Subject: Spraying quadcopter for our hire fleet

Hello,

We hire out spraying equipment to farms and want a battery quadcopter for fields too wet or steep for a tractor. A different crew uses it each week, so it gets dropped, overfilled and put away dirty. We would take 200 a year, at no more than 18,000 euros each with one battery.

It should hold 50 litres and carry 56 kg, and weigh 51.9 kg with its battery, for 108 kg at take-off. For gusts we want total lift of at least 1.4 times that weight. One charge must give 7.5 minutes of hover at full weight with a fifth of the charge left. Our charging trailers serve 64.8 V lithium packs, and a crew must change packs without tools.

It must deliver at least 14 litres a minute in all, and the pilot must be able to change the droplet size in flight without changing the dose. Our bowser's filling spout is 80 mm across. Hirers change chemicals, so the tank has to drain and its filter come out for rinsing.

With rotors turning it must fit a 3.5 m square. For the road, one person folds it without tools to 1.25 m long, 1.0 m wide and 0.95 m high. It is hosed down every evening. Broken blades are our commonest repair on other machines, so a blade must come off in the field with ordinary hand tools.

We know you as a metal and plastics works. You have told us that you do no composite lay-up and have no carbon-filled plastics, and that complicated tooling has to pay for itself at this volume.

Please tell us plainly where you can't meet a figure.

Regards,
Fleet manager

---

**Lift inside a 3.5 m square**

At 108 kg each rotor carries 108 × 9.81 / 4 = 265 N in hover. I size the rotors for 420 N, which gives 1680 N in all, or 1.59 times the weight.

Rotor diameter sets the battery. A 1.42 m rotor sweeps 1.59 m², so the ideal hover power is 265^1.5 / √(2 × 1.2 × 1.59) = 2.2 kW each. At 60 % overall efficiency the four draw 14.7 kW, about 230 A at 64.8 V. A 40 Ah pack used to four fifths then lasts 40 × 0.8 × 60 / 230 = 8.3 minutes. With 1.2 m rotors the current rises by 18 % and the time falls to 7.0 minutes, too short. Rotors of 1.7 m would fill the square, but their longer arms fold to about 1.35 m. I stay at 1.42 m, with the axes 1.62 m apart.

Hover needs about 17 N m at 1820 rpm and full thrust about 27 N m at 2300 rpm. I buy a frameless outrunner rated at 20 N m, 40 at peak, and drive the hub directly. A geared motor would be lighter, but its gearbox needs seals and oil in a machine that is hosed nightly. The motor runs on two 6003 bearings. At 45 rpm per volt its no-load speed is 2430 rpm on a flat 54 V pack, so full thrust is only assured on a charged one.

Bought carbon blades would be lighter, but hirers break blades and the price has to hold. I mould them in PPS with 40 % glass. Nylon would take up water and lose the stiffness that holds off flutter. Each blade turns about one M8 screw, so it folds and gives way in a knock.

**Arms that pass each other**

An arm with its pod reaches 843 mm from the joint, and the front joints are 585 mm up, so folding downward is out. Folded level, the front and rear arms would collide along the sides. I therefore set the front cross member at 585 mm and the rear one at 449, and lean the fold pins by 6° and 9°. Open, all four tubes end near 530 mm. Folded, the front pods rise to about 665 mm and the rear ones sink to about 330.

Full thrust less about 40 N of pod weight puts (420 − 40) × 0.763 = 290 N m on the joint. The hinge eye is 54 mm long, with two bushes whose middles lie 38 mm apart. If the 12 mm pin took everything, each bush would see 7.6 kN, or 40 MPa over 12 × 16 mm.

The lock holds the arm against folding. Thrust presses a rear arm open, but a front pin's 6° lean lets it turn the front arm towards its folded place with 420 × 0.763 × sin 6° × cos 41.5° = 25 N m, and the motor's peak torque, as it speeds the rotor up, adds 40. At a lever of 64 mm that is 1.0 kN on the lock. A hand lever drives a hardened roller 4° past centre onto a hardened seat, and a sprung catch holds the lever. The lever's pin is eccentric, which takes up the castings' scatter.

The arm is a bought carbon tube, 45 × 41 mm. Where it leaves the socket it bears 380 N × 633 mm × 22.5 / 62,600 mm⁴ = 86 MPa. The same tube in aluminium would add about 0.2 kg an arm. Hinge bases, sockets, levers and motor mounts are investment cast in A356: their shapes would waste much stock on a mill, and 800 of each a year won't carry die-casting tools.

The frame between them is two extruded cross members and two box rails, joined by laser-cut corner plates. They need drill jigs but no lay-up. The legs are bent 25 mm tubes.

**Liquid and droplets**

With pressure nozzles, droplet size and dose change together. Spinning discs separate them: the pump sets the dose and disc speed the droplets. One disc hangs under each rear pod, 70 mm across and fed with 8 L/min. At 15,000 rpm, throwing that liquid off takes 0.133 kg/s × 1571 rad/s × 0.035² = 0.26 N m, against 0.28 rated. Liquid of 1.12 kg/L (56 kg in 50 L) would take 0.29, but 0.25 at the 7 L/min that each disc must deliver. The narrowest feed bore is 6.5 mm, where the liquid runs at 4 m/s.

A tank wholly above the frame would lift the liquid's weight well above the rotors, so its lower half drops between the rails. It is rotation moulded in HDPE with a 3 mm wall. Blow moulding needs a dearer tool, and a welded tank has seams to leak. All brackets screw into blind pockets, which leaves the wall whole except at the necks and outlet. The two necks are 110 mm in bore. The strainer comes out downward on the drain plug.

**A pack that comes out by hand**

Eighteen cells of 3.6 V give 64.8 V. The pack stands behind the tank between acetal guides with 1.6 mm of play, plugs in from above and is held by a sprung pawl that a thumb frees. The socket's contacts float, so the guides alone locate the pack. Full thrust doubles the hover power, to 460–480 A, against a 500 A plug.

Finned ducts on the pack's long walls carry air from two fans. I estimate 10 W/K of cooling against 860 W of heat in loaded hover. That warms the cells by some 30 K in 7.5 minutes, so above 30 °C outside they pass the usual 60 °C limit. Stronger cooling has to be worked out, and a hot day needs a trial.

Copper bars on the rear deck split the current into four pairs of 16 mm² leads. These run through the frame, the 26 mm hinge bores and the tubes, coiled loosely so that the arms can fold. The rear arms also carry the spray hoses on clips outside.

**Putting it together**

The frame is screwed together first, then stands on its legs. Each arm is built with its motor and controller and pinned on. Decks, nose and tank follow, and blades and battery go in last. A blade comes off by undoing two M8 screws and lifting the strap.

**Against the customer's list**

- Mass 51.9 kg: missed. I estimate 57.1 kg plus 2.8 kg of cables and hoses, about 60 kg. Direct-drive motors and solid glass-filled blades are part of that price. The machine must lose 8 kg before release; what geared motors and bought carbon blades would save and cost has to be worked out.
- Payload 56 kg: missed. Within 108 kg at take-off, 48 kg is left, which is 2 kg less than a full tank of water. It needs the same 8 kg.
- 50 L: to be tested. I estimate that the tank reaches it only when filled into the necks. It has no baffles, so slosh needs flight tests too.
- Lift 1.4 times: 1.59 by calculation on a charged pack, in short bursts only, since it takes more than the motors' rated torque; to be tested on a low one.
- Hover 7.5 minutes: 8.3 calculated, to be tested. Above 30 °C outside, the pack first needs the stronger cooling.
- 64.8 V: met. Whether your trailers' plugs fit the pack I have still to ask. Pack change without tools: met.
- 14 L/min: designed for 16, to be tested, as is the droplet range.
- 80 mm spout: met, 110 mm. Draining and filter: met, from below, but without a valve the liquid runs over the hand on the plug. A drain cock must be added.
- 3.5 m square: met, 3.06 m.
- Folded size: met with the present feet, about 1.10 × 0.90 × 0.82 m. One person does it without tools, but must fold one side and then the other. On slopes I call this missed: with only the front or only the rear arms folded, it tips at 6°. The legs' feet must stand further apart fore and aft, by a distance to be worked out for your steepest field; whether they then stay within 1.25 m and clear the folded arms' spray discs is still to be checked.
- Hosing down: to be tested. Nose, rear cover and pack are gasketed. The pods are open to cooling air, so their speed controllers are potted.
- Blade change: met with a hex key. Flutter should start near 2700 rpm, and a spin test must confirm it. The speed controllers must still be set to cap the rotors at 2300 rpm, since unloaded on a full 75.6 V pack they could reach 45 × 75.6 = 3402.
- Price: not costed; it has to be added up against 18,000 euros before release. Extrusions, laser-cut plates, moulded blades and the rotation-moulded tank serve it.
- 200 a year: the tooling is chosen for it, but the costing must show whether the moulds pay for themselves.
- Dropping and overfilling: not shown. The legs and arms have to be worked out for a drop height that I must ask of you. A brimful tank already outweighs the 48 kg, and the only level sensor sits near its floor, so it needs a fill limit.

As with any quadcopter, losing one rotor brings it down. The flight controller must therefore keep it inside a set boundary, which isn't in the model yet. How far that must lie from people has still to be worked out from height and speed, and from how far the other three rotors can carry it.

The model that follows has neither the feet set further apart nor the 8 kg saving yet. These two, the boundary and its distance, the drain cock, the fill limit, the rotors' speed cap, the strength in a drop, the pack's cooling and the price hold up its release.

design.py (build123d, millimetres) builds the pieces and their assembly, and ends with product, the parts list, where each made piece names the folder of its shop programs. Part 1 of 5:

FILE: design.py
"""A folding quadcopter that sprays 50 litres through two spinning discs. The nose points to -y."""

import math
from collections import defaultdict, namedtuple
from contextlib import contextmanager
from functools import cache

from build123d import *


FRONT, REAR, LEFT, RIGHT = -1, 1, -1, 1
ENDS, SIDES, BOTH = (FRONT, REAR), (LEFT, RIGHT), (-1, 1)
CORNERS = [(side, end) for end in ENDS for side in SIDES]
PITCH = {2: 0.4, 3: 0.5, 4: 0.7, 5: 0.8, 6: 1, 8: 1.25, 10: 1, 20: 1.5}  # from M10 on, the fine threads of the spray line
CLEAR = {2: 2.4, 3: 3.4, 4: 4.5, 5: 5.5, 6: 6.6, 8: 9}
WALL, POD_WALL = 2.5, 2  # moulded covers; the pods' tubs
CORNER_R, RIB_R = 1.3, 0.6  # inside corners of mouldings, and the roots of their ribs
SQUEEZE, FOAM_SQUEEZE = 0.8, 0.7  # share of a flat seal's thickness that is left when it is fitted
GASKET_T, GASKET_W = 1.4, 6  # foam under the covers' rims, fitted
SHEET, BEND_R = 2.5, 3  # bent brackets
RIVET_HOLE, RIVET_HEAD = 7, 1  # M5 rivet nuts
CLINCH = {3: (4.2, 6.3, 1.5), 4: (5.4, 7.9, 2), 5: (6.4, 8.7, 2)}  # self-clinching nuts: hole, body and its height

# Frame: high in front and low behind, so that the folded arms pass each other
BEAM_Y = 285
BEAM_Z = {FRONT: 585, REAR: 449}
BEAM_TILT = {FRONT: 6, REAR: 9}
BEAM_W, BEAM_H, BEAM_WALL = 50, 64, 2.5
PORTS = [(a * 19, b * 24) for a in BOTH for b in BOTH]  # screw ports of the cross member
BEAM_CABLE_X, BEAM_WINDOW_X, BEAM_HOLE, BEAM_WINDOW, DECK_HOLE = (70, 105), 160, 22, 30, 26
RAIL_X, RAIL_W, RAIL_H, RAIL_WALL = 180, 30, 60, 2  # RAIL_X is the outer face
RAIL_GAP, RAIL_JOINT = 42, 86  # from the cross member's middle to the rail's end and to its screws
RAIL_SCREWS = [(a * 30, b * 16) for a in BOTH for b in BOTH]  # M8, for the 260 N m that an arm puts on the rail at full thrust
RAIL_SLOPE = math.degrees(math.atan2(BEAM_Z[FRONT] - BEAM_Z[REAR], 2 * BEAM_Y))
RAIL_HALF = math.hypot(BEAM_Y, (BEAM_Z[FRONT] - BEAM_Z[REAR]) / 2)
PLATE_T, NUT_PLATE, NUT_STRIP = 6, (80, 55, 8), (230, 12, 6)

# Folding joint: x along the arm, y toward the side to which it folds, z along the pin
ARM_SWEEP = 41.5
FOLD = {FRONT: 129.92, REAR: 129.64}  # into the clips, where the spray discs clear the legs
ELBOW, ROOT = 26, 38  # from the flange to the bend of the hinge base, and from there to the joint face
FLANGE_T, FLANGE_H = 8, 72
FLANGE_PINS, FLANGE_PIN_D, FLANGE_PIN_L = (-26, 26), 6, 12  # they take the arm's lift into the corner plate
ROOT_W, ROOT_H, FORK_GAP, FORK_H = 40, 34, 36.6, 60  # the base at the joint face, and the lever's fork
TONGUE, TONGUE_PAD, PIN_GAP, PIN_FORK_H = 54, 15, 56.6, 78  # the pin's eye and its fork carry 290 N m at full thrust
CABLE_BORE, CABLE_LIP = 26, 2.5  # its mouths are rounded for the loom
MAIN_PIN, MAIN_PIN_D, BUSH_D, BUSH_L, BUSH_FLANGE = (0, 34), 12, 14, 17, (20, 1)
LEVER_PIN, LEVER_PIN_D = (-18, -47), 9
ECCENTRIC, JOURNAL_D, STUD_D, PIN_FLATS = 0.6, 11, 6, 8  # turning the lever's pin sets the lock free of play
ROLLER, ROLLER_D, ROLLER_L, ROLLER_PIN_D, ROLLER_PIN_L = (-2, -38), 10, 22, 6, 50
NOSE_H, SEAT_D, SEAT_FLAT, GROOVE_ROOM = 20, 8, 1.5, 3.4  # the roller bears on a hardened seat in the base's nose
PAST_CENTRE = 4  # degrees by which the roller passes its dead point
LEVER_W, LEVER_BACK, LEVER_OPEN, CATCH_OPEN = 36, -29, 38, 18
HOOK_Y, LOCK_ROOM = -32, 0.8  # the hook's face; room for the setting and for the castings' scatter
CATCH_PIN, CATCH_PIN_D, CATCH_T, SPRING_X, SPRING_SEAT, SPRING_L = (95.5, -44), 4, 6, 114, -32, 13
SPRING_D, SPRING_WIRE, SPRING_COILS, SPRING_FREE = 6, 0.6, 7, 18  # a finger frees the catch with 4 to 7 N
TRIGGER = (122, -59)  # it stands 9 out of the lever
PIN_PLAY, GLUE_GAP, LEAD_IN = 0.04, 0.04, 0.8
SOCKET_L, SOCKET_ROOT, SOCKET_END = 130, (56, 76), (51, 52)
SOCKET_BOLT_X, SOCKET_BOLT_H, INDEX_D = {-1: 90, 1: 100}, 61.5, 5.2  # screws whose tips stand in holes of the tube's wall; staggered, so that it fits one way round only
TUBE_D, TUBE_WALL, TUBE_START = 45, 2, 24
HOSE_D, HOSE_CLIPS = 12, (260, 420, 580)
ARM_L = 763  # from the joint face to the rotor's axis
CLIP_T, CLIP_REACH, CLIP_RISE, CLIP_FOOT, CLIP_SCREWS = 16, 120.6, 62, 12, (20, -20)
JAW_GAP, JAW_T, JAW_L, BUMPER_X, BUMPER_D, BUMPER_H, BUMPER_STEM = 52, 9, 24, 14.3, 16, 5, 5

# Pod: z along the rotor from the tube's axis, x outward
POD_R, POD_SEAM, POD_SHOULDER, POD_FLOOR = 80, 32, 50, -37
POD_RIM = POD_SEAM - 0.3  # the cover's, which leaves a seam under the hood
NOTCH_DRAFT = 3  # of the covers' notches, on whose sides the mould shuts
POD_TAIL = (-112, 22, 18)  # centre and radius of the tail's corners
POD_ROWS = [(POD_FLOOR, -15), (-33.5, -9), (-26, -5), (-8, -1), (POD_SEAM, 0)]  # height, and how far the outline stands in
BULGE_X, HOOD_TOP, EAR_FOOT, POD_FOOT_X = -96, 71, -37, 53
BULGE_SCREW = (BULGE_X, 4.5)
MOUNT_TOP, MOUNT_T, MOUNT_W, MOUNT_END = 32, 8, 78, 54
MOUNT_FACE_T, LIGHT_PAD, MOUNT_BAY = 9, (-112, 15), (35, 25)  # the wall that shuts the pod; x and half width of the light's pad, and of the bay between the controller's lugs
SLEEVE_D, SLEEVE_FROM, SLEEVE_TO, SLIT, EAR_W = 53, -134, -39, 2, 16
TUBE_END, SHOULDER_D, INDEX_X = -42, 39, {FRONT: -70, REAR: -105}  # the tube stops on a shoulder, and an index screw sets the rotor's lean
CLAMP_SCREWS = [(BULGE_X + k * 7, -30.5) for k in BOTH]
MOTOR_SCREWS = [(a * 21, b * 21) for a in BOTH for b in BOTH]
ESC_LUGS = [(x, b * 33) for x in (-8, 46) for b in BOTH]
POD_DRAIN = (57, 0)
POD_SCREWS = [(a * 15, b * 15) for a in BOTH for b in BOTH]
HOOD_SCREWS = [(-92, b * 11) for b in BOTH]
HOOD_GATE = (5, 1.5)  # an upright land in the rim's edge, at which the gate is trimmed
LIGHT_SCREWS = [(-118, b * 10) for b in BOTH]
HOOD_RIBS, HOOD_RIB = (-18.6, 0, 18.6), (-109, -79, 2, 2)  # on the roof behind the light: their y; from, to, width and height

# Motor and rotor
BELL_D, BELL_BORE, BELL_SEAM, BELL_TOP = 138, 132, 89, 99
STATOR_D, STATOR_BORE, STATOR_Z, STATOR_H, SLOTS, POLES = 124, 44, 56, 30, 36, 42
SHAFT_D, BEARING_D, BEARING_W, BEARING_Z = 17, 35, 10, (34, 72)  # 6003 bearings
SPIGOT_D, PILOT_D, PRESS = 42, 22, 0.03
BELL_VENTS = 6
HUB_SCREWS = [(a * 12, b * 12) for a in BOTH for b in BOTH]
HUB_T, HUB_WELL, HUB_W, HUB_END, PIVOT_X, STRAP_T = 16, 5, 44, 17, 42, 4
ROOT_T, ROOT_D, ROOT_BORE, SHIM_T = 18, 36, 12, 1  # the eye's bore bears 45 MPa in hover and 75 under the 5.4 kN of full speed, and breaks at 185
DISC_SPRING = (12.2, 25, 0.7, 1.15)  # bore, outside, thickness and fitted height: 1.6 free, it presses with 500 N
PIVOT_STACK = ROOT_T + 2 * SHIM_T + DISC_SPRING[3]
BLADE_Z = BELL_TOP + HUB_T + SHIM_T + ROOT_T / 2
# A 56 x 20 inch rotor. From the pivot: distance, leading edge, trailing edge, thickness, twist, rise
# Its root is coned by 3 degrees, so that the pull balances the lift there: neck and span bear 45 MPa at full speed. It flutters only above 2700 rpm, wet or dry
BLADE = [(3, 17, 15, 15, 0, 0.2), (28, 19, 20.5, 12.6, 0, 0.7), (52, 22, 30, 8.8, 8, 1.5), (82, 26, 57, 5.8, 14, 4), (115, 29, 70, 5.5, 15, 5.5),
         (160, 30, 72, 5.5, 15, 7.2), (230, 29, 66, 5.5, 14, 9), (310, 27, 58, 5.4, 12, 10.5), (390, 24, 50, 5.1, 10.5, 12), (470, 21, 42, 4.5, 9, 13.5), (550, 18, 34, 3.7, 8, 15),
         (610, 14, 28, 3, 7, 16), (650, 7, 24, 2.4, 6.5, 16.7), (669, -4, 18, 2, 6.5, 17)]
CAMBER = 0.045
# Narrow flutes run with the pull and round the pivot, and keep the root's walls thin enough to mould. In the eye they are alike above and below a web
FLUTE_W, FLUTE_BOW, EYE_WEB, FLUTE_OUT = 2.3, 12, 3.2, 27
EYE_ROOF = -EYE_WEB / 2
FLUTES = [[(0, FLUTE_BOW, EYE_ROOF), (6.5, 10.3, EYE_ROOF), (20, 11, 1.9), (40, 12.3, 2.5), (70, 12.3, 5.3), (86, 12.3, 5.5)],  # x, y and roof along each lower one
          [(7.2, 3.6, EYE_ROOF), (9, 3.6, EYE_ROOF), (20, 3.8, 2.5), (40, 4.7, 2.5), (70, 4.7, 4.4), (86, 4.7, 4)],
          [(7.2, -3.6, EYE_ROOF), (9, -3.6, EYE_ROOF), (20, -3.6, 2), (40, -3.2, 1.5), (70, -3, 2.8), (86, -3, 2.5)],
          [(0, -FLUTE_BOW, EYE_ROOF), (6.5, -10.3, EYE_ROOF), (20, -10.6, 0.2), (40, -10.4, -0.1), (70, -10.4, 1), (86, -10.4, 0.8)]]
BLADE_FOLD = (-134, 146)  # until it meets the hub, and the other blade
ROTOR_HEADING = {(LEFT, FRONT): -6, (RIGHT, FRONT): -58, (LEFT, REAR): 43, (RIGHT, REAR): -19}  # where each rotor points, from +x

# Atomiser: z plumb from the knuckle, x outward
KNUCKLE, STALK_D, STALK_WALL, STALK_TOP, STALK_END, STALK_PIN_Z = 38, 20, 1.5, 11, -114, -104
ATOMISER_D, ATOMISER_SEAM, ATOMISER_DECK, ATOMISER_FLOOR, ATOMISER_NOSE = 56, -166, -159, -183, -189
VALVE_Z, FEED_X, DISC_D, DISC_EDGE, DISC_Z, DISC_RIBS = -173, 11.2, 70, 1.2, -197, 24
FEED_D, UNION_D, UNION_DEPTH = 6.5, 17, 12  # the narrowest bore, for 8 L a minute; the nuts that hold the hoses
ATOMISER_SCREWS = [(-19.5, 0), (0, 19.5), (0, -19.5)]
DISC_MOTOR_L = 37  # 8 L a minute at 15000 rpm takes 0.26 N m
HOUSING_SCREWS, HOUSING_SCREW_Z = (45, 135, 225, 315), -162.5

# Landing gear: each loop lies in the plane x = LEG_X - LEG_LEAN z - LEG_TOE y
LEG_D, LEG_WALL, LEG_BEND = 25, 2, 80
CROSS_WALL = 1.5  # the cross tubes only tie the loops together
LEG_X, LEG_LEAN, LEG_TOE = 240, 0.18, 0.036
LEG = [(-286, 540), (-515, 170), (-381, -21.9), (-163, 143), (140, 148), (530, -146.4), (301, 410)]  # corners (y, z) of the centre line
LEG_SOCKET, LEG_SOCKET_R, LEG_BOLTS = (45, 32, 56), 8, (13, 43)  # thickness, width and length; corners; bolts from the top
TEE_DROP, TEE_HALF, TEE_L, TEE_WALL, TEE_GAP, TEE_PAD, TEE_BOLT_X, CROSS_START = 58, 28, 72, 3.5, 0.8, 17, 48, 16

# Tank. A facet is a point and its outward normal, on the right side
TANK_WALL, TANK_Y, TANK_SIDE, TANK_FLOOR, OUTLET_Z = 3, -50, 138, 262, 250
RAIL_TOP = (BEAM_Z[FRONT] + BEAM_Z[REAR]) / 2 + RAIL_H / 2 / math.cos(math.radians(RAIL_SLOPE))  # at y = 0
SHOULDER_Z = RAIL_TOP - TANK_Y * math.tan(math.radians(RAIL_SLOPE))
TANK_FACE = ((0, -170, 280), (0, -1, -0.1))
SUMP = [((TANK_SIDE, 0, 0), (1, 0, 0)), TANK_FACE, ((0, 0, TANK_FLOOR), (0, 0, -1)), ((0, 128, 0), (0, 1, 0)), ((0, 65, TANK_FLOOR), (0, 1, -1)),
        ((TANK_SIDE, 0, 278), (1, 0, -1)), ((TANK_SIDE, 35, 356), (1, 0.33, -0.2)), ((0, 0, 660), (0, 0, 1))]
CROWN = [((0, TANK_Y, SHOULDER_Z), (0, -math.tan(math.radians(RAIL_SLOPE)), -1)), ((0, 0, SHOULDER_Z), (0, 0, -1)), ((182, 0, SHOULDER_Z), (1, 0, -0.7)),
         ((222, 0, 0), (1, 0, 0)), ((222, 0, 642), (1, 0, 0.5)), ((190, 0, 702), (0.8, 0, 1)), ((0, 0, 774), (0, 0, 1)), ((0, -248, 0), (0, -1, 0)),
         ((0, -248, 730), (0, -0.6, 1)), ((0, 133, 0), (0, 1, 0)), ((0, 133, 735), (0, 0.9, 1)), ((222, -14, 645), (1, 0.26, 0.15)), ((222, -130, 645), (1, -0.38, 0.3)),
         ((168, -190, 593), (0.35, -0.3, -1))]
NECK_X, NECK_Z, NECK_TILT, NECK_D, NECK_BORE = 133, 797, 11, 137.6, 110
NECK_THREAD_D, NECK_PITCH, NECK_THREAD_Z, NECK_TURNS = 142, 5, -16, 1.5
THREAD_PLAY, NECK_CREST, CAP_ROOT, FLANK = 0.5, 0.8, 1, 30  # on the radius; widths of crest and root
CAP_D, CAP_H, CAP_T, CAP_LUGS, CAP_SEAL_T, VENT_D = 146.6, 26, 3, 12, 2.8, 8
CAP_LIP = (4.5, 3.5)  # how far it stands out, and its height
TANK_BRACKET_Y, TANK_SCREWS, TANK_FOOT_SCREWS, TANK_SCREW_DROP = -45, (-70, 0, 70), (-35, 35), 20
POCKET_D, POCKET_L, POCKET_NOSE = 7.2, 12.5, 3  # blind pockets, behind which the wall runs on unbroken
INSERT_D, INSERT_L, INSERT_PITCH = 8, 9, 1
OUTLET_PAD, OUTLET_FLANGE, OUTLET_SCREWS = (54, 100), (84, 9), [(a * 11, b * 32) for a in BOTH for b in BOTH]
STRAINER_D, STRAINER_TOP = 18, 313  # it comes out downward with the drain plug
SPRAY_AT, SPRAY_FEET = (0, 96, 293), 46  # the spray controller, on the sump's sloping back
PUMP_Z, MANIFOLD_D, MANIFOLD_FLAT, MANIFOLD_FOOT, SEAL_T = 233, 50, 20.5, 213, 1.6
PUMP_D, PUMP_NECK, PUMP_L, CHAMBER_D, CHAMBER_Z, PUMP_PORT_Z, PUMP_MOTOR_L = 46, 18, 42, 30, 26, 31.5, 64
PORT_D, PORT_GROOVE = 20, (16.7, -6.5, -3.8)  # each pump plugs into the manifold on a 16 x 2 O-ring
OUTLET_X = MANIFOLD_FLAT + PUMP_PORT_Z
PUMP_SCREWS = [(a * 13.8, b * 13.8) for a in BOTH for b in BOTH]
SADDLE_X = MANIFOLD_FLAT + PUMP_L + 16  # against the motor's rim, so that the pump stays plugged in
SADDLE_FEET, METER_Y, METER_FEET, LEVEL_Z = 35, 38, 22, 298

# Nose
NOSE_SEAM, NOSE_X, NOSE_FLOOR, NOSE_BACK, NOSE_R = 640, 189, 507, -322, 6
NOSE_TIP, NOSE_CHEEK = (0, -520, NOSE_SEAM), (NOSE_X, -434, NOSE_SEAM)
CHIN = [(NOSE_TIP, (0, -1, -0.38)), (NOSE_CHEEK, (0.627, -0.779, -0.2)), (NOSE_CHEEK, (1, 0, -0.03)), ((186, 0, 545), (0.66, 0, -0.75)), ((0, -477, 528), (0, -0.29, -1)),
        ((186, -415, 547), (0.35, -0.5, -0.79)), ((0, 0, NOSE_FLOOR), (0, 0, -1)), ((0, NOSE_BACK, NOSE_SEAM), (0, 1, -0.03)), ((NOSE_X, -348, NOSE_SEAM), (1, 1, -0.37)),
        ((0, 0, 660), (0, 0, 1))]
BROW = [(NOSE_TIP, (0, -1, 0.05)), (NOSE_CHEEK, (0.627, -0.779, 0.05)), (NOSE_CHEEK, (1, 0, 0.05)), ((0, -269, NOSE_SEAM), (0, 1, 0.05)), ((0, -519, 651), (0, -0.55, 0.83)),
        ((188, -433, 651), (0.35, -0.44, 0.83)), ((188, 0, 651), (0.61, 0, 0.79)), ((0, -462, 688), (0, -0.33, 0.94)), ((0, 0, 722), (0, 0, 1)), ((0, -271, 700), (0, 0.7, 0.7)),
        ((0, 0, 620), (0, 0, -1))]
LAMP_FACET = ((84, -415, 693), (0.27, -0.34, 0.9))
SCOOP_X, SCOOP_Y = 60, -511
RECESS_X, RECESS_BACK, RECESS_TOP = 50, -440, 578
NOSE_SCREWS = [(s * x, y) for x, y in ((110, -458), (170, -395)) for s in SIDES]
CAMERA_AT, CAMERA_SIZE, CAMERA_SPLIT, CAMERA_CHEEK = (0, -472, 540), (68, 46, 50), -17, 35.8
CAMERA_SCREWS, SERVO_X, SERVO_EARS, OUTPUT_D, OUTPUT_END_D, TRUNNION_D = (-8, 8), 24.5, (-19.2, 8.6), 6, 4.2, 10
CAMERA_LEAD, NOSE_LEAD = (-43.5, -460), (0, -345)
LIDAR_SIZE, LIDAR_BACK, LIDAR_Z, LIDAR_SCREWS = (58, 66, 66), -391, 435, (-15, 15)

# Decks and what stands on them (x, y)
DECK_Z = {FRONT: NOSE_SEAM, REAR: 493.5}
DECK_T, DECK_R = {FRONT: 4, REAR: SHEET}, {FRONT: 4.5, REAR: BEND_R}  # the front one carries the whole nose
DECK_SCREWS, DECK_SCREW_Z, DECK_FLANGE, DECK_SKIRT = (-105, -35, 35, 105), -8, {FRONT: 284, REAR: 250}, 18
STAY_X, STAY_W, STAY_SCREWS, STAY_SCREW_Z = 146, 40, (-10, 10), 6  # two stays and two ribs keep the nose's first mode above the blades' 77 Hz
RIB_Y, RIB_L, RIB_H, RIB_FOOT, RIB_SCREWS = -358, 164, 26, 16, (-74, -58, 0, 58, 74)
GUSSET_X, GUSSET_Y, GUSSET_L, GUSSET_FLANGE, GUSSET_TAIL = 125, 378, 80, 18, 12  # two gussets and a turned-down tail do the same for the rear deck
GUSSET_SCREW_X, GUSSET_SCREWS, GUSSET_RIVETS, GUSSET_FOOT, TAIL_LIP = 110, (-30, 30), (-14, 10), (-24, 20), (340, 16)
CONTROLLER_AT, CONTROLLER_FEET = (0, -420), [(a * 40, b * 20) for a in BOTH for b in BOTH]
COMPUTER_AT, COMPUTER_FEET = (0, -362), [(-42, 0), (42, 0)]
RADIO_AT, RECEIVER_AT, MODULE_FEET = (-112, -352), (112, -352), [(0, -22), (0, 22)]
HUB_BOARD_AT, HUB_BOARD, FUSE_BOARD_AT, FUSE_BOARD, BOARD_T, BOARD_EDGE, BOARD_LIFT = (0, -357), (140, 56), (-146, 362), (40, 62), 1.6, 4, 8
HUB_PLUGS = {"left lamp": (-54, -19), "computer": (-41, -19), "camera": (-26.5, -19), "controller": (0, -19), "lidar": (26, -19), "payload": (40, -19), "right lamp": (54, -19),
             "left front": (-51, 19), "left rear": (-28.5, 19), "battery": (-6, 19), "supply": (10.5, 19), "right rear": (28.5, 19), "right front": (51, 19), "radio": (-63, 0), "receiver": (63, 0)}
FUSE_PLUGS = {"supply": (0, -24), "converter": (13.5, -10), "left pump": (13.5, 3), "right pump": (13.5, 16)}
AERIAL_AT = {FRONT: (-142, -460, 597), REAR: (0, 414, 533)}  # the radio's antennas, inside the nose and the rear cover: the tank never hides both
ANTENNA_AT = {FRONT: (0, -303), REAR: (146, 362)}
CONVERTER_AT, CONVERTER_FEET = (0, 378), [(-48, -32), (48, -32), (-48, 32), (48, 32)]
PLUG_Y, PLUG_SIZE, PLUG_FLOAT, SOCKET_FEET = 292, (76, 18), 1.5, [(-45, 0), (45, 0)]
SOCKET_SIZE, SOCKET_SEAL_T, DRAIN_D = (100, 36), 2.1, 6  # the socket's shroud seals under the cover, and its mouth drains through the deck
BARS = {"plus": (362, 14, (65, 100)), "minus": (388, 25, (75, 110))}  # y, height above the deck, x of the cable lugs
BAR_T, BAR_W, BAR_SCREWS, FEED_TAP_X = 3, 20, (-18, 18), -45
TAIL_X, TAIL_BACK, TAIL_TOP = 184, 425, 553
TAIL = [((TAIL_X, 0, DECK_Z[REAR]), (1, 0, 0.05)), ((0, 257, DECK_Z[REAR]), (0, -1, 0.05)), ((0, TAIL_BACK, DECK_Z[REAR]), (0, 1, 0.05)), ((TAIL_X, 0, 510), (1, 0, 0.62)),
        ((0, TAIL_BACK, 515), (0, 1, 0.62)), ((0, 0, TAIL_TOP), (0, 0, 1)), ((0, 0, 480), (0, 0, -1))]
TAIL_SCREWS = [(s * x, y) for x, y in ((160, 306), (140, 404)) for s in SIDES]

# Battery: 18 cells, 64.8 V, 40 Ah
BATTERY_AT, BATTERY_X, BATTERY_Y, BATTERY_H, BATTERY_LIFT = (0, 192, 262), 144, 55, 310, 340
CELLS, CELL, CELL_TAB, CELL_TAB_Y, CELL_TAB_W, CELL_TAB_T, PAD_T, LINK_T, MAT_T = 18, (12.8, 90, 284), 6, 22, 26, 2, 8, 2, 1
SPACER_T, LINER_T, POTTING_T = 1.5, 0.8, 12  # the foam between and beside the cells lets them swell by 9 %
CELL_Z, CELL_PITCH = SHEET + MAT_T, CELL[0] + SPACER_T
CELL_TOP, STACK_X = CELL_Z + CELL[2], (CELLS * CELL_PITCH - SPACER_T) / 2
GROOVE_X, GROOVE_W, SIDE_WALL, SIDE_LIP, PANEL_T, PANEL_X = 136.5, 62, 3, (4, 2), 0.8, 136.2
ROOM_X, ROOM_Y = GROOVE_X - SIDE_WALL, CELL[1] / 2 + LINER_T  # the cells' sealed room
FINS, FIN_T, FIN_PITCH, FIN_H, FIN_FOOT, FIN_L = 74, 0.2, 3.5, 6.3, 14, 256  # a finned duct on each of its long walls; with the fans' 55 m3/h they take 10 W a kelvin
CELL_WALL_T = 0.5  # the fins back it
DUCT_Y = ROOM_Y + CELL_WALL_T
PANEL_Y = DUCT_Y + FIN_H + PANEL_T / 2
DUCT_INLETS, DUCT_OUTLETS, DUCT_SLOT = ((-94, 94), 68), ((-86, 0, 86), 80), 5.4  # x and length of the slots in top and floor; water leaves with the air
BATTERY_PORTS = [(a * 138.5, b * 47) for a in BOTH for b in BOTH]
LID_X, LID_H, LID_DRAFT, HANDLE_X, HANDLE_STANDOFF_L, PLUG_SCREWS = BATTERY_X + WALL, 45, 0.02, 60, 18, (-36, 36)
FAN_X, FAN_SIZE, FAN_H, FAN_SCREWS, FAN_SLOTS, FAN_NOTCH = 98, 60, 25, [(a * 25, b * 25) for a in BOTH for b in BOTH], (7, 8, 5.5), (-38, 3, 4.6)  # slots: count, pitch, width; the lead's notch: y, width, height
DRY_X, DRY_END, LID_SCREWS, BUTTON_AT, BUTTON_L, BREATHER_AT = 49, 117, [(s * 36.5, 68) for s in SIDES], (-18, -30), 16, (98, -34)  # the lid's dry room, for all that is live
BMS_W, BMS_FROM, BMS_TO, BMS_H, BMS_STEP, BMS_SCREWS = 50, 12, 84, 22, (42, 3), [(s * 16, 68) for s in SIDES]
PACK_BAR_X, PACK_BAR_Y, PACK_BAR_Z, PACK_BOLT_Z, TERMINAL_D = 28, 25, 300.5, 13, 18  # the manager's side terminals, and the height of the bars' run
PLUG_BAR_X, PLUG_BAR_Y, PLUG_BAR_Z, PLUG_COLLAR, PLUG_FLANGE = 14, 72, 24, (56, 18), (88, 26, 12)
SENSE_D, SENSE_PITCH, SENSE_AT, SENSE_Y, SENSE_Z, SENSE_JACK_Z = 1.5, 2.2, (0, -6), (11, -22), 306, 12
GUIDE_W, GUIDE_STOCK, GUIDE_T, GUIDE_FOOT, GUIDE_SCREWS, GUIDE_LEAD = 61, 12, 11.7, 350, (-16, 16), 9  # faced to thickness, which leaves the battery 1.6 of play
LEDGE = (BATTERY_AT[1] + 128, BATTERY_AT[2] + BATTERY_H + SHEET)  # y and z of the edge over which the latch snaps; the latch's own sizes start there
LATCH_AT, POST_D, POST_FEET = (42, LEDGE[0] + 11.5), 20, [(-5, 0), (5, 0)]
LATCH_T, LATCH_PIN, LATCH_SPRING, LATCH_WALL, LATCH_OPEN, POST_TOP = 5, (6, 34), (6.5, 16), 12, 10, 46


# ---------------------------------------------------------------- modelling helpers

X, Y, Z = Vector(1, 0, 0), Vector(0, 1, 0), Vector(0, 0, 1)
Bore = namedtuple("Bore", "at along d depth kind", defaults=["drill"])  # kind: drill, ream or tap (through); blind or blind tap


def sin(degrees):
    return math.sin(math.radians(degrees))


def cos(degrees):
    return math.cos(math.radians(degrees))


def tan(degrees):
    return math.tan(math.radians(degrees))


def frame(at, z=Z, x=None):
    return Location(Plane(origin=at, x_dir=x, z_dir=z))


def point(place, *at):
    return (place * Pos(*at)).position


def heading(place, way):
    return point(place, way) - place.position


def rod(at, along, d, length, d_end=None):
    plane = Plane(at, z_dir=along)
    return Solid.make_cone(d / 2, d_end / 2, length, plane) if d_end else Solid.make_cylinder(d / 2, length, plane)


def slab(x0, x1, y0, y1, z0, z1):
    return Solid.make_box(x1 - x0, y1 - y0, z1 - z0, Plane((x0, y0, z0)))


def spun(profile):
    """The solid that an outline of (radius, z) sweeps about z."""
    return Solid.revolve(Face(Wire.make_polygon([(r, 0, z) for r, z in profile])), 360, Axis.Z)


def band(*circles):
    """The face inside a taut band round circles (x, y, r), given anticlockwise."""
    pairs = list(zip(circles, circles[1:] + circles[:1]))
    leave = [math.atan2(b[1] - a[1], b[0] - a[0]) - math.acos((a[2] - b[2]) / math.dist(a[:2], b[:2])) for a, b in pairs]
    on = lambda c, t: (c[0] + c[2] * math.cos(t), c[1] + c[2] * math.sin(t))
    edges = []
    for k, (a, b) in enumerate(pairs):
        middle = leave[k - 1] + (leave[k] - leave[k - 1]) % math.tau / 2
        edges += [Edge.make_three_point_arc(on(a, leave[k - 1]), on(a, middle), on(a, leave[k])), Edge.make_line(on(a, leave[k]), on(b, leave[k]))]
    return Face(Wire(edges))


def outline(corners, radius=0):
    """A face through corners (x, y) or (x, y, own radius), rounded, with its normal along +z."""
    face = Face(Wire.make_polygon([c[:2] for c in corners]))
    for c in corners:
        if r := c[2] if len(c) > 2 else radius:
            face = face.fillet_2d(r, [face.vertices().sort_by_distance((*c[:2], 0))[0]])
    return face if face.normal_at().Z > 0 else -face


def mirrored(half):
    """Corners of a whole outline from those at +x."""
    return half + [(-c[0], *c[1:]) for c in half[::-1]]


def faceted(facets, radius, inset=0):
    """A block cut by facets and their mirror images, with all edges rounded; inset moves its skin inward."""
    core = slab(-900, 900, -900, 900, -100, 1000)
    for (x, y, z), (a, b, c) in facets:
        for s in BOTH if a else (1,):
            normal = Vector(s * a, b, c).normalized()
            core = core.split(Plane(Vector(s * x, y, z) - normal * radius, z_dir=normal), Keep.BOTTOM)
    return core.offset_3d(None, radius - inset, kind=Kind.ARC)


def cut(*tools):
    add(tools, mode=Mode.SUBTRACT)


def drill(holes):
    """Takes holes out of the part in hand. A blind thread has its tap drill three pitches deeper."""
    cut(*[rod(h.at, h.along, h.d, h.depth) for h in holes])
    if pilots := [rod(h.at, h.along, h.d - PITCH[h.d], h.depth + 3 * PITCH[h.d]) for h in holes if h.kind == "blind tap"]:
        cut(*pilots)


def pierce(spots, d):
    """Takes round holes out of the sketch in hand."""
    cut(*[Face(Wire.make_circle(d / 2, Plane((x, y, 0)))) for x, y in spots])


def around(centre, spots):
    return [(centre[0] + x, centre[1] + y) for x, y in spots]


def flat_part(face, thickness):
    with BuildPart() as part:
        extrude(face, thickness, dir=Z)
    return part.part


def turned_part(profile, holes=()):
    with BuildPart() as part:
        with BuildSketch(Plane.XZ):
            Polygon(*profile, align=None)
        revolve(axis=Axis.Z)
        if holes:
            drill(holes)
    return part.part


def bent_part(base, flange, angle, width, t=SHEET, radius=BEND_R, more=()):
    """Sheet with a bend along x: the base ends at y = 0, and the flange's own y starts where the bend ends. more: flange, angle, width and place of each further bend."""
    axis = Axis((0, 0, t + radius), X)
    with BuildPart() as part:
        extrude(base, t, dir=Z)
        for face, turn, length, place in [(flange, angle, width, Location()), *more]:
            revolve(place * Face(Wire.make_polygon([(s * length / 2, 0, z) for s, z in ((-1, 0), (1, 0), (1, t), (-1, t))])), axis.located(place), turn)
            add(place * Solid.extrude(face.face(), Z * t).rotate(axis, turn))
    return part.part


def shell_part(form, rim, keep, wall=WALL):
    """A cover: form(0) hollowed by form(wall), and open at the height rim."""
    return form(0).cut(form(wall)).split(Plane.XY.offset(rim), keep)


def sharp_edges(part, hollow=True, above=-math.inf, below=math.inf):
    """The edges between two heights in which two faces meet in an inside corner, or else in an outside one."""
    solid, normals = part.solid(), defaultdict(list)
    for face in solid.faces():
        for edge in face.edges():
            normals[edge].append(face.normal_at(edge @ 0.5))
    sharp = [(edge, (pair[0] - pair[-1]).normalized()) for edge, pair in normals.items() if pair[0].get_angle(pair[-1]) > 12]
    found = [edge for edge, across in sharp if above < (edge @ 0.5).Z < below and solid.is_inside(edge @ 0.5 + across * 0.03, 1e-4) == hollow]
    return sorted(found, key=lambda edge: [round(v, 2) for v in edge @ 0.5])


def screw_posts(form, spots, rim):
    """Posts from a cover's roof down to its rim."""
    return [rod((x, y, rim), Z, 12, 80, 13.5).intersect(form(WALL / 2)).solid() for x, y in spots]


def insert_holes(form, spots, rim):
    """The posts are cored for self-tapping M4 inserts."""
    return [rod((x, y, rim), Z, 5.9, 80, 4.4).intersect(form(WALL * 1.2)).solid() for x, y in spots]


# ---------------------------------------------------------------- where things lie

def beam_frame(end):
    return Pos(0, end * BEAM_Y, BEAM_Z[end]) * Rot(BEAM_TILT[end], 0, 0)


RAIL_FRAME = Pos(0, 0, (BEAM_Z[FRONT] + BEAM_Z[REAR]) / 2) * Rot(-RAIL_SLOPE, 0, 0)


def arm_frame(side, end):
    """On the joint face, x along the arm, z up the hinge pin."""
    turn = end * ARM_SWEEP if side == RIGHT else 180 - end * ARM_SWEEP
    return beam_frame(end) * Pos(side * (RAIL_X + PLATE_T + ELBOW), 0, 0) * Rot(0, 0, turn) * Pos(ROOT, 0, 0)


def hinge_frame(side, end):
    """The hinge's pieces are symmetric in z, and are turned over at two corners."""
    return arm_frame(side, end) * Rot(180 * (side == end), 0, 0)


def pod_frame(side, end):
    along = heading(arm_frame(side, end), X)
    return frame(point(arm_frame(side, end), ARM_L, 0, 0), Z - along * along.Z, along)


def atomiser_frame(side):
    pod = pod_frame(side, REAR)
    along = heading(pod, X)
    return frame(point(pod, 0, 0, POD_FLOOR - KNUCKLE), Z, (along.X, along.Y, 0))


def clip_frame(side, end):
    """On the rail's side, square to the folded arm: x outward, y toward the arm."""
    reach = CLIP_RISE / tan(BEAM_TILT[end] + RAIL_SLOPE)
    toward = heading(beam_frame(end), -Z * end)
    return frame(point(beam_frame(end), side * (RAIL_X + RIVET_HEAD), -end * reach, end * CLIP_RISE), (X * side).cross(toward), X * side)


def leg_corners(side):
    return [Vector(side * (LEG_X - LEG_LEAN * z - LEG_TOE * y), y, z) for y, z in LEG]


def leg_top(side, end):
    """A loop's upper end, and the way in which the tube runs down from it."""
    top, knee = leg_corners(side)[::-end][:2]
    return top, (knee - top).normalized()


def leg_socket_frame(side, end):
    """On the corner plate's inner face, x outward, z up along the leg."""
    top, down = leg_top(side, end)
    return frame((side * RAIL_X, top.Y, top.Z), (0, -down.Y, -down.Z), X * side)


def tee_frame(side, end):
    """Where a cross tube meets a loop: x along the cross tube, z up. Also the angle by which the loop is off square."""
    foot, hump = leg_corners(side)[::-end][2:4] if end == FRONT else leg_corners(side)[::-1][1:3]
    down = (foot - hump).normalized()
    up = X.cross(down) * end
    place = frame(hump + down * TEE_DROP, up, -X * side)
    way = heading(place.inverse(), down)
    return place, round(math.degrees(math.atan(way.X / way.Y)), 3)


def neck_frame(side):
    return Pos(side * NECK_X, TANK_Y, NECK_Z) * Rot(0, side * NECK_TILT, 0)


def pump_frame(side):
    """On the pump's shoulder, z outward along its shaft, x toward its outlet."""
    return frame((side * MANIFOLD_FLAT, TANK_Y, PUMP_Z), X * side, Y)


def lamp_frame(side):
    (x, y, z), (a, b, c) = LAMP_FACET
    return frame((side * x, y, z), (side * a, b, c), (-b, side * a, 0))


def aerial_frame(end):
    """On the inside of the nose's left cheek, or of the rear cover's back; z into the cover."""
    (x, y, z), (a, b, c) = CHIN[1] if end == FRONT else TAIL[4]
    normal, at = Vector(LEFT * a, b, c).normalized(), Vector(AERIAL_AT[end])
    return frame(at + normal * ((Vector(LEFT * x, y, z) - at).dot(normal) - WALL), -normal, (-b, LEFT * a, 0))


def deck_bend(end):
    """The y at which a deck starts to bend down to its cross member."""
    rise, tilt = DECK_Z[end] - DECK_T[end] - DECK_R[end] - BEAM_Z[end], BEAM_TILT[end]
    shift = (-end * (BEAM_W / 2 - DECK_R[end]) - rise * sin(tilt)) / cos(tilt)
    return end * BEAM_Y + shift, rise * cos(tilt) - shift * sin(tilt) - DECK_SCREW_Z


def deck_frame(end):
    return frame((0, deck_bend(end)[0], DECK_Z[end]), -Z, X * end)


def tank_bracket_frame(side):
    """Under the rail, with its flange down along the tank's side."""
    return RAIL_FRAME * frame((side * (TANK_SIDE + RIVET_HEAD + SHEET + BEND_R), TANK_BRACKET_Y, -RAIL_H / 2 - RIVET_HEAD), -Z, -Y * side)


def guide_screws(side):
    z = point(RAIL_FRAME, 0, BATTERY_AT[1] / cos(RAIL_SLOPE), 0).Z
    return [Vector(side * (RAIL_X - RAIL_W), BATTERY_AT[1], z + dz) for dz in GUIDE_SCREWS]


# ---------------------------------------------------------------- frame

@cache
def beam_section():
    with BuildSketch() as section:
        RectangleRounded(BEAM_W, BEAM_H, 5)
        RectangleRounded(BEAM_W - 2 * BEAM_WALL, BEAM_H - 2 * BEAM_WALL, 3, mode=Mode.SUBTRACT)
        for y, z in PORTS:
            add(outline([(y * 0.73, z * 0.8, 4), (y * 0.73, z * 1.27), (y * 1.23, z * 1.27), (y * 1.23, z * 0.8)]))
        pierce(PORTS, 6 - PITCH[6])
    return section.sketch.face()


BEAM_HOLES = [  # the bay lies at +y
    *[Bore((s * RAIL_X, y, z), -X * s, 6, 19, "tap") for s in SIDES for y, z in PORTS],
    *[Bore((s * x, 0, BEAM_H / 2), -Z, BEAM_HOLE, 6) for s in SIDES for x in BEAM_CABLE_X],
    *[Bore((s * BEAM_WINDOW_X, BEAM_W / 2, 0), -Y, BEAM_WINDOW, 6) for s in SIDES],
    *[Bore((x, BEAM_W / 2, DECK_SCREW_Z), -Y, CLEAR[5], 6) for x in DECK_SCREWS]]
STAY_HOLES = [Bore((s * STAY_X + x, -BEAM_W / 2, STAY_SCREW_Z), Y, RIVET_HOLE, 6) for s in SIDES for x in STAY_SCREWS]
GUSSET_HOLES = [Bore((s * GUSSET_SCREW_X, -BEAM_W / 2, z), Y, RIVET_HOLE, 6) for s in SIDES for z in GUSSET_RIVETS]


def make_cross_member():
    with BuildPart() as beam:
        extrude(Plane.YZ * beam_section(), RAIL_X, both=True)
        drill(BEAM_HOLES + STAY_HOLES + GUSSET_HOLES)
    return beam.part


def rail_rivets(side):
    """Rivet nuts of a rail, in the product's frame: z points out of the wall."""
    return [*[clip_frame(side, end) * frame((-RIVET_HEAD, y, 0), X) for end in ENDS for y in CLIP_SCREWS],
            *[frame(at, -X * side) for at in guide_screws(side)],
            *[tank_bracket_frame(side) * Pos(x, TANK_SIDE + RIVET_HEAD + SHEET + BEND_R - RAIL_X + RAIL_W / 2, -RIVET_HEAD) for x in TANK_FOOT_SCREWS]]


def rail_place(side):
    return RAIL_FRAME * Pos(side * (RAIL_X - RAIL_W / 2), 0, 0)


def rail_holes(side):
    rivets = [rail_place(side).inverse() * place for place in rail_rivets(side)]
    return [*[Bore((side * RAIL_W / 2, end * (RAIL_HALF - RAIL_JOINT) + y, z), -X * side, CLEAR[8], 5) for end in ENDS for y, z in RAIL_SCREWS],
            *[Bore(place.position, heading(place, -Z), RIVET_HOLE, 5) for place in rivets]]


def make_rail(side):
    with BuildPart() as rail:
        with BuildSketch(Plane.XZ):
            RectangleRounded(RAIL_W, RAIL_H, RAIL_WALL)
            Rectangle(RAIL_W - 2 * RAIL_WALL, RAIL_H - 2 * RAIL_WALL, mode=Mode.SUBTRACT)
        extrude(amount=RAIL_HALF - RAIL_GAP, both=True)
        drill(rail_holes(side))
    return rail.part


def corner_screws(end):
    """Where the hinge base, the rail and the leg socket are screwed to a corner plate: (y, z) from the cross member's middle."""
    flat = lambda p: (p.Y - end * BEAM_Y, p.Z - BEAM_Z[end])
    return ([flat(point(beam_frame(end), 0, y, z)) for y, z in PORTS],
            [flat(point(RAIL_FRAME, 0, end * (RAIL_HALF - RAIL_JOINT) + y, z)) for y, z in RAIL_SCREWS],
            [flat(point(leg_socket_frame(RIGHT, end), 0, 0, -drop)) for drop in LEG_BOLTS])


def corner_plate_face(end):
    hinge, rail, leg = corner_screws(end)
    rim = [hinge[1], leg[1], rail[2], rail[3], hinge[3]] if end == FRONT else [hinge[3], rail[1], rail[0], leg[1]]
    with BuildSketch() as plate:
        add(band(*[(*c, 9 if c in hinge else 12) for c in rim]))
        pierce(hinge, CLEAR[6])
        pierce(rail, CLEAR[8])
        pierce(leg, CLEAR[5])
        pierce([(0, 0)], CABLE_BORE + 2)
    return plate.sketch


def corner_plate_holes(end):
    return [Bore((-z * sin(BEAM_TILT[end]), z * cos(BEAM_TILT[end]), PLATE_T), -Z, FLANGE_PIN_D, PLATE_T) for z in FLANGE_PINS]


def make_corner_plate(end):
    with BuildPart() as plate:
        extrude(corner_plate_face(end), PLATE_T, dir=Z)
        drill(corner_plate_holes(end))
    return plate.part


NUT_PLATE_HOLES = [Bore((x, y, NUT_PLATE[2]), -Z, 8, NUT_PLATE[2], "tap") for x, y in RAIL_SCREWS]


def nut_plate_face():
    with BuildSketch() as plate:
        RectangleRounded(*NUT_PLATE[:2], 8)
        RectangleRounded(38, 39, 8, mode=Mode.SUBTRACT)
    return plate.sketch


def make_nut_plate():
    with BuildPart() as plate:
        extrude(nut_plate_face(), NUT_PLATE[2])
        drill(NUT_PLATE_HOLES)
    return plate.part


NUT_STRIP_HOLES = [Bore((x, 0, NUT_STRIP[2] / 2), -Z, 5, NUT_STRIP[2], "tap") for x in DECK_SCREWS]


def make_nut_strip():
    with BuildPart() as strip:
        Box(*NUT_STRIP)
        drill(NUT_STRIP_HOLES)
    return strip.part


CLIP_HOLES = [Bore((CLIP_REACH - 8, CLIP_SCREWS[0], 0), -X, 10.5, 72),  # lets the upper screw and its driver through
              *[Bore((CLIP_FOOT, y, 0), -X, CLEAR[5], CLIP_FOOT) for y in CLIP_SCREWS],
              *[Bore((CLIP_REACH + BUMPER_X, CLIP_RISE + k * (JAW_GAP / 2 + JAW_T), 0), -Y * k, BUMPER_STEM, JAW_T) for k in BOTH]]


def clip_face():
    at, inner, outer = (CLIP_REACH, CLIP_RISE), JAW_GAP / 2, JAW_GAP / 2 + JAW_T
    with BuildSketch() as clip:
        add(outline([(0, -28), (CLIP_FOOT, -28, 3), (CLIP_FOOT, -9, 4), (58, -9, 24), *around(at, [(-10, -28), (-29, -8)]), (42, 9, 16),
                     (CLIP_FOOT, 9, 4), (CLIP_FOOT, 28, 3), (0, 28)]))
        add(Pos(at) * outline([(-outer + 2, -outer, 32), (JAW_L, -outer, 5), (JAW_L, outer, 5), (-outer + 2, outer, 32)]))
        pierce([(CLIP_REACH + 0.1, CLIP_RISE)], TUBE_D + 0.3)
        cut(outline(around(at, [(0, -TUBE_D / 2), (5, -inner), (30, -inner), (30, inner), (5, inner), (0, TUBE_D / 2)])))
    return clip.sketch


def make_arm_clip():
    with BuildPart() as clip:
        extrude(clip_face(), CLIP_T / 2, both=True)
        drill(CLIP_HOLES)
    return clip.part


# ---------------------------------------------------------------- folding joint

FLANGE_FRAME = Pos(-ROOT, 0, 0) * Rot(0, 0, ARM_SWEEP) * Pos(-ELBOW, 0, 0)  # x along the cross member
STRUT, STRUT_ANGLE = math.dist(ROLLER, LEVER_PIN), math.degrees(math.atan2(ROLLER[1] - LEVER_PIN[1], ROLLER[0] - LEVER_PIN[0]))
LOCK_ANGLE = STRUT_ANGLE - PAST_CENTRE
FLANGE_PIN_HOLES = [Bore(point(FLANGE_FRAME, 0, 0, z), heading(FLANGE_FRAME, X), FLANGE_PIN_D, FLANGE_T - 1, "blind") for z in FLANGE_PINS]
HINGE_BASE_HOLES = [Bore(point(FLANGE_FRAME, 0, y, z), heading(FLANGE_FRAME, X), CLEAR[6], FLANGE_T + 1) for y, z in PORTS]
HINGE_CABLE_WAY = [Bore(FLANGE_FRAME.position, heading(FLANGE_FRAME, X), CABLE_BORE, ELBOW + 5, "blind"), Bore((0, 0, 0), -X, CABLE_BORE, ROOT + 5, "blind")]
BUSH_SEAT = Bore((*MAIN_PIN, TONGUE / 2), -Z, BUSH_D, TONGUE, "ream")
GROOVE = (ROLLER[0] - GROOVE_ROOM * sin(LOCK_ANGLE), ROLLER[1] + GROOVE_ROOM * cos(LOCK_ANGLE))  # the middle of its round floor
SEAT_FRAME = Pos(ROLLER) * Rot(0, 0, LOCK_ANGLE) * Pos(ROLLER_D / 2 + SEAT_FLAT, -0.4, -NOSE_H / 2)
SEAT_HOLE = Bore(point(SEAT_FRAME, 0, 0, NOSE_H), -Z, SEAT_D, NOSE_H, "ream")
FORK_STEP, FORK_LAND = 17.5, (-17.4, 18.4)  # how far the fork is cut beyond the joint face, outside its land


def lead_in(at, along, d, size=LEAD_IN):
    """The chamfer at a bore's mouth."""
    return rod(at, along, d + 2 * size, size + 0.5, d - 1)


def cable_mouth(way):
    """The rounded mouth of the cable's bore in the joint face."""
    r = CABLE_BORE / 2 + CABLE_LIP
    return frame((0, 0, 0), way) * rod((0, 0, 0), Z, 2 * r, CABLE_LIP).cut(Pos(0, 0, CABLE_LIP) * Solid.make_torus(r, CABLE_LIP))


def lock_nose():
    """The nose on whose flat flank the roller bears, past its dead point."""
    (x, y), r, flank, inner = GROOVE, ROLLER_D / 2, 6 + GROOVE_ROOM, FORK_LAND[0] - 1
    touch = (x + r * cos(LOCK_ANGLE), y + r * sin(LOCK_ANGLE))
    with BuildSketch() as nose:
        with BuildLine():
            Polyline(touch, (touch[0] + flank * sin(LOCK_ANGLE), touch[1] - flank * cos(LOCK_ANGLE)), (15, -40), (15, inner), (0, inner), (0, -10), (-24, -10), (-24, -19), (-13, y + r), (x, y + r))
            RadiusArc((x, y + r), touch, r)
        make_face()
    return nose.sketch

@cache
def hinge_base_body():
    corner = lambda x, y: tuple(point(FLANGE_FRAME, x, y, 0))[:2]
    half, mitre, web, neck = ROOT_W / 2, ROOT_W / 2 * tan(ARM_SWEEP / 2), FLANGE_H / 2 - 1, TONGUE / 2 - 1
    with BuildPart() as base:
        with BuildSketch():  # a spine from the flange to the eye takes the arm's lift
            add(band((*MAIN_PIN, TONGUE_PAD - 1), (*corner(6.5, 0), 4)))
            add(outline([(-1, 0), (30, 0), (30, 60), (-1, 60)]), mode=Mode.SUBTRACT)
        extrude(amount=web, both=True)
        with BuildSketch(Plane(FLANGE_FRAME * Plane.XZ.location)):
            add(outline([(0, -web), (24, -web, 30), (54, -neck, 20), (100, -neck), (100, neck), (54, neck, 20), (24, web, 30), (0, web)]))
        extrude(amount=half, both=True, mode=Mode.INTERSECT)
        with BuildSketch():
            add(outline([corner(2, -half), (-ROOT + mitre, -half), (0, -half), (0, half + 1), (-ROOT - mitre + 1 / tan(ARM_SWEEP), half + 1), corner(2, half)]))
        extrude(amount=ROOT_H / 2, both=True)
        add(rod((*MAIN_PIN, -TONGUE / 2), Z, 2 * TONGUE_PAD, TONGUE))
        extrude(lock_nose(), NOSE_H / 2, both=True)
        with BuildSketch(Plane(FLANGE_FRAME * Plane.YZ.location)):
            RectangleRounded(BEAM_W, FLANGE_H, 8)
        extrude(amount=FLANGE_T)
    return base.part


def make_hinge_base():
    with BuildPart() as base:
        add(hinge_base_body())
        drill([BUSH_SEAT, SEAT_HOLE, *HINGE_CABLE_WAY, *HINGE_BASE_HOLES, *FLANGE_PIN_HOLES])
        cut(cable_mouth(-X), *[lead_in((*MAIN_PIN, k * TONGUE / 2), -Z * k, BUSH_D) for k in BOTH])
    return base.part


SEAT_R = (SEAT_D - GLUE_GAP) / 2
SEAT_PROFILE = [(0, 0), (SEAT_R - 0.4, 0), (SEAT_R, 0.4), (SEAT_R, NOSE_H - 0.4), (SEAT_R - 0.4, NOSE_H), (0, NOSE_H)]


def make_lock_seat():
    """A pin with a flat. The nose's bore reaches round more than half of it."""
    with BuildPart() as seat:
        add(turned_part(SEAT_PROFILE))
        cut(slab(-SEAT_D, -SEAT_FLAT, -SEAT_D, SEAT_D, 0, NOSE_H))
    return seat.part


TUBE_SEAT = Bore((SOCKET_L, 0, 0), -X, TUBE_D + 0.2, SOCKET_L - TUBE_START)  # with room for the glue
JOURNAL = (LEVER_PIN[0] + ECCENTRIC * sin(LOCK_ANGLE), LEVER_PIN[1] - ECCENTRIC * cos(LOCK_ANGLE))  # the eccentric stands in the middle of its range
SOCKET_HOLES = [Bore((*MAIN_PIN, PIN_FORK_H / 2), -Z, MAIN_PIN_D, PIN_FORK_H, "ream"), Bore((*JOURNAL, FORK_H / 2), -Z, STUD_D + 0.1, FORK_H),
                Bore((*JOURNAL, FORK_H / 2), -Z, JOURNAL_D, (FORK_H - FORK_GAP) / 2, "ream")]
SOCKET_THREADS = [Bore((x, 0, k * SOCKET_BOLT_H / 2), -Z * k, 5, 9, "tap") for k, x in SOCKET_BOLT_X.items()]


def fork_room(stock=0, reach=40):
    """Low for the lever and high for the eye, whose cheeks flare at their tips."""
    (low, high), gap = FORK_LAND, PIN_GAP / 2
    lever = outline([(-reach, -70), (FORK_STEP, -70), (FORK_STEP, low, 1), (-stock, low), (-stock, high), (-reach, high)])
    eye = outline([(-reach, -2), (-stock, -2), (-stock, high), (FORK_STEP, high, 1), (FORK_STEP, 70), (-reach, 70)])
    flare = [(FORK_STEP, gap), (-11, gap), (-TONGUE_PAD - 1, gap + 1.2), (-reach, gap + 1.2)]
    with BuildPart() as room:
        extrude(eye, PIN_FORK_H / 2, both=True)
        extrude(Plane.XZ * outline(flare + [(x, -z) for x, z in flare[::-1]]), 80, both=True, mode=Mode.INTERSECT)
        extrude(lever, FORK_GAP / 2, both=True)
    return room.part


@cache
def socket_body():
    """The roller's pin runs in a slot of each cheek, whose end stops the open lever; the shut lever lies on a pad."""
    opened = STRUT_ANGLE - LEVER_OPEN + math.degrees(LOCK_ROOM / STRUT)
    slot = [(LEVER_PIN[0] + STRUT * cos(a), LEVER_PIN[1] + STRUT * sin(a)) for a in (opened, (opened + STRUT_ANGLE) / 2, STRUT_ANGLE + 2)]
    lip = HOOK_Y - LOCK_ROOM
    with BuildPart() as body:
        for x, (width, height) in ((0, SOCKET_ROOT), (SOCKET_L, SOCKET_END)):
            with BuildSketch(Plane.YZ.offset(x)):
                Ellipse(width / 2, height / 2)
        loft()
        with BuildSketch():  # lugs for the two pins
            add(band((*MAIN_PIN, TONGUE_PAD), (14, 3, 12), (26, 10, 10)))
        extrude(amount=PIN_FORK_H / 2, both=True)
        with BuildSketch():
            add(band((*LEVER_PIN, 10), (22, -12, 11), (10, -7, 9)))
            add(band((*LEVER_PIN, 9.5), (*slot[0], 9), (*slot[2], 9)))
            SlotArc(Edge.make_three_point_arc(*slot), ROLLER_PIN_D + 2 * LOCK_ROOM, mode=Mode.SUBTRACT)
        extrude(amount=FORK_H / 2, both=True)
        add(slab(116, 124, LEVER_BACK, -20, -7, 7))
        add([rod(hole.at, hole.along, 14, SOCKET_BOLT_H / 2) for hole in SOCKET_THREADS])
        with BuildSketch():  # keeper for the catch
            add(outline([(99, -22), (99, lip), (94.3, lip), (94.3, lip - 1.5), (97.5, lip - 4.5), (104, lip - 4.5), (106, -22)]))
        extrude(amount=CATCH_T / 2 - 0.5, both=True)
    return body.part


def make_arm_socket():
    with BuildPart() as socket:
        add(socket_body())
        cut(fork_room(), rod((-1, 0, 0), X, CABLE_BORE, SOCKET_L))
        drill([TUBE_SEAT, *SOCKET_HOLES, *SOCKET_THREADS])
        cut(cable_mouth(X), lead_in(*TUBE_SEAT[:3]))
    return socket.part


LEVER_HOLES = [Bore((*at, LEVER_W / 2), -Z, d, LEVER_W, kind) for at, d, kind in ((LEVER_PIN, LEVER_PIN_D, "ream"), (ROLLER, ROLLER_PIN_D + GLUE_GAP, "ream"), (CATCH_PIN, CATCH_PIN_D, "drill"))]
LEVER_FORK = 19  # where the two cheeks end


def lever_fork(reach=40):
    return slab(-reach, LEVER_FORK, -60, -20, -ROLLER_L / 2 - 0.25, ROLLER_L / 2 + 0.25)


def catch_slot(reach=60):
    half = CATCH_T / 2 + 0.4
    return slab(80, 109, -reach, -20, -half, half).fuse(slab(100, 127, -reach, SPRING_SEAT, -half, half))


@cache
def lever_body():
    with BuildPart() as lever:
        with BuildSketch():
            add(band((*LEVER_PIN, 8.5), (LEVER_FORK + 8, -47, 7), (*ROLLER, 6.5)))
            add(outline([(LEVER_FORK, -54), (80, -51), (132, -50, 20), (154, -53, 2), (155, -47, 2), (140, -42, 8), (130, LEVER_BACK, 6), (64, LEVER_BACK, 30), (LEVER_FORK, -41)]))
        extrude(amount=LEVER_W / 2, both=True)
        with BuildSketch(Plane.XZ):
            waist = [(-40, LEVER_W / 2), (28, LEVER_W / 2, 30), (62, 9, 40), (160, 9)]
            add(outline(waist + [(c[0], -c[1], *c[2:]) for c in waist[::-1]]))
        extrude(amount=60, mode=Mode.INTERSECT)
        cut(lever_fork(), catch_slot())
    return lever.part


def make_lock_lever():
    with BuildPart() as lever:
        add(lever_body())
        drill(LEVER_HOLES)
    return lever.part


CATCH_HOLES = [Bore((*CATCH_PIN, CATCH_T / 2), -Z, CATCH_PIN_D + 0.3, CATCH_T)]


def catch_face():
    x, seat = SPRING_X, SPRING_SEAT - SPRING_L
    heel = CATCH_PIN[1] + 1 + (SPRING_SEAT - CATCH_PIN[1] - 1 - (123 - CATCH_PIN[0]) * sin(CATCH_OPEN)) / cos(CATCH_OPEN)  # meets the lever when the hook is free
    return outline([(80.02, -49.5), (98, -50, 10), (110, TRIGGER[1], 8), (*TRIGGER, 3), (124, heel, 1), (x + 6, heel, 1), (x + 3.3, -43.5), (x + 3.3, seat), (x - 3.3, seat), (x - 3.3, -43.5), (99, -40, 4),
                    (92, -40, 1), (92, HOOK_Y), (96.6, HOOK_Y), (96.6, HOOK_Y + 1), (94.6, -29), (87, -29, 2), (83.5, -42), (80.02, -47)])


def make_catch():
    with BuildPart() as catch:
        extrude(catch_face(), CATCH_T / 2, both=True)
        drill(CATCH_HOLES)
    return catch.part


def make_catch_spring():
    return make_ring(SPRING_D - 2 * SPRING_WIRE, SPRING_D, SPRING_L)


def sleeve_profile(bore, d, length, edge=0.3):
    a, b = bore / 2, d / 2
    return [(a + edge, 0), (b - edge, 0), (b, edge), (b, length - edge), (b - edge, length), (a + edge, length), (a, length - edge), (a, edge)]


ROLLER_PROFILE = sleeve_profile(ROLLER_PIN_D + 0.1, ROLLER_D, ROLLER_L)


def make_roller():
    return turned_part(ROLLER_PROFILE)


E_CLIP = (9, 18.5, 1.1)  # DIN 6799: groove, outside, thickness
PIN_RELIEF, PIN_GRIP = 1.5, PIN_FORK_H + 0.8


def hinge_pin_profile():
    """A headed pin through the fork, with a groove for its clip."""
    d, (groove, _, t), end = MAIN_PIN_D, E_CLIP, -PIN_GRIP
    r = (d - PIN_PLAY) / 2
    return [(0, end - t - 3), (r - 0.8, end - t - 3), (r, end - t - 1.8), (r, end - t - 0.1), (groove / 2, end - t - 0.1), (groove / 2, end), (r, end),
            (r, -PIN_RELIEF), (r - 0.3, -PIN_RELIEF), (r - 0.3, 0), (d / 2 + 3, 0), (d / 2 + 3, 2), (d / 2 + 2, 3), (0, 3)]


def make_hinge_pin():
    return turned_part(hinge_pin_profile())


STUD_END, STUD_THREAD, CAM_FOOT, CAM_TOP, JOURNAL_TOP, FLATS_L = -FORK_H / 2 - 9, -FORK_H / 2 + 3, -FORK_GAP / 2, FORK_GAP / 2 + 0.5, FORK_H / 2 + 7, 6
CAM_R, JOURNAL_R = (LEVER_PIN_D - PIN_PLAY) / 2, (JOURNAL_D - PIN_PLAY) / 2
STUD_PROFILE = [(0, STUD_END), (STUD_D / 2 - 0.7, STUD_END), (STUD_D / 2, STUD_END + 0.7), (STUD_D / 2, CAM_FOOT)]
JOURNAL_PROFILE = [(JOURNAL_R, CAM_TOP), (JOURNAL_R, JOURNAL_TOP - 0.5), (JOURNAL_R - 0.5, JOURNAL_TOP), (0, JOURNAL_TOP)]


def make_lever_pin():
    """The lever turns on its eccentric middle. A spanner on the flats sets it, and the nut clamps one cheek of the fork against its shoulder."""
    with BuildPart() as pin:
        add([spun([*STUD_PROFILE, (0, CAM_FOOT)]), rod((ECCENTRIC, 0, CAM_FOOT), Z, 2 * CAM_R, CAM_TOP - CAM_FOOT), spun([(0, CAM_TOP), *JOURNAL_PROFILE])])
        cut(*[slab(*sorted((k * PIN_FLATS / 2, k * JOURNAL_D)), -JOURNAL_D, JOURNAL_D, JOURNAL_TOP - FLATS_L, JOURNAL_TOP) for k in BOTH])
    return pin.part


# ---------------------------------------------------------------- pod and motor

MOUNT_TOP_HOLES = [
    *[Bore((x, y, MOUNT_TOP), -Z, CLEAR[6], MOUNT_T) for x, y in MOTOR_SCREWS],
    *[Bore((x, y, MOUNT_TOP), -Z, 4, MOUNT_T, "tap") for x, y in ESC_LUGS],
    *[Bore((x, 0, MOUNT_TOP), -Z, 5, 10, "tap") for x in INDEX_X.values()],
    *[Bore((x, y, MOUNT_TOP), -Z, 4, 6.5, "blind tap") for x, y in HOOD_SCREWS],
    *[Bore((x, y, MOUNT_TOP), -Z, 3, 6.5, "blind tap") for x, y in LIGHT_SCREWS]]
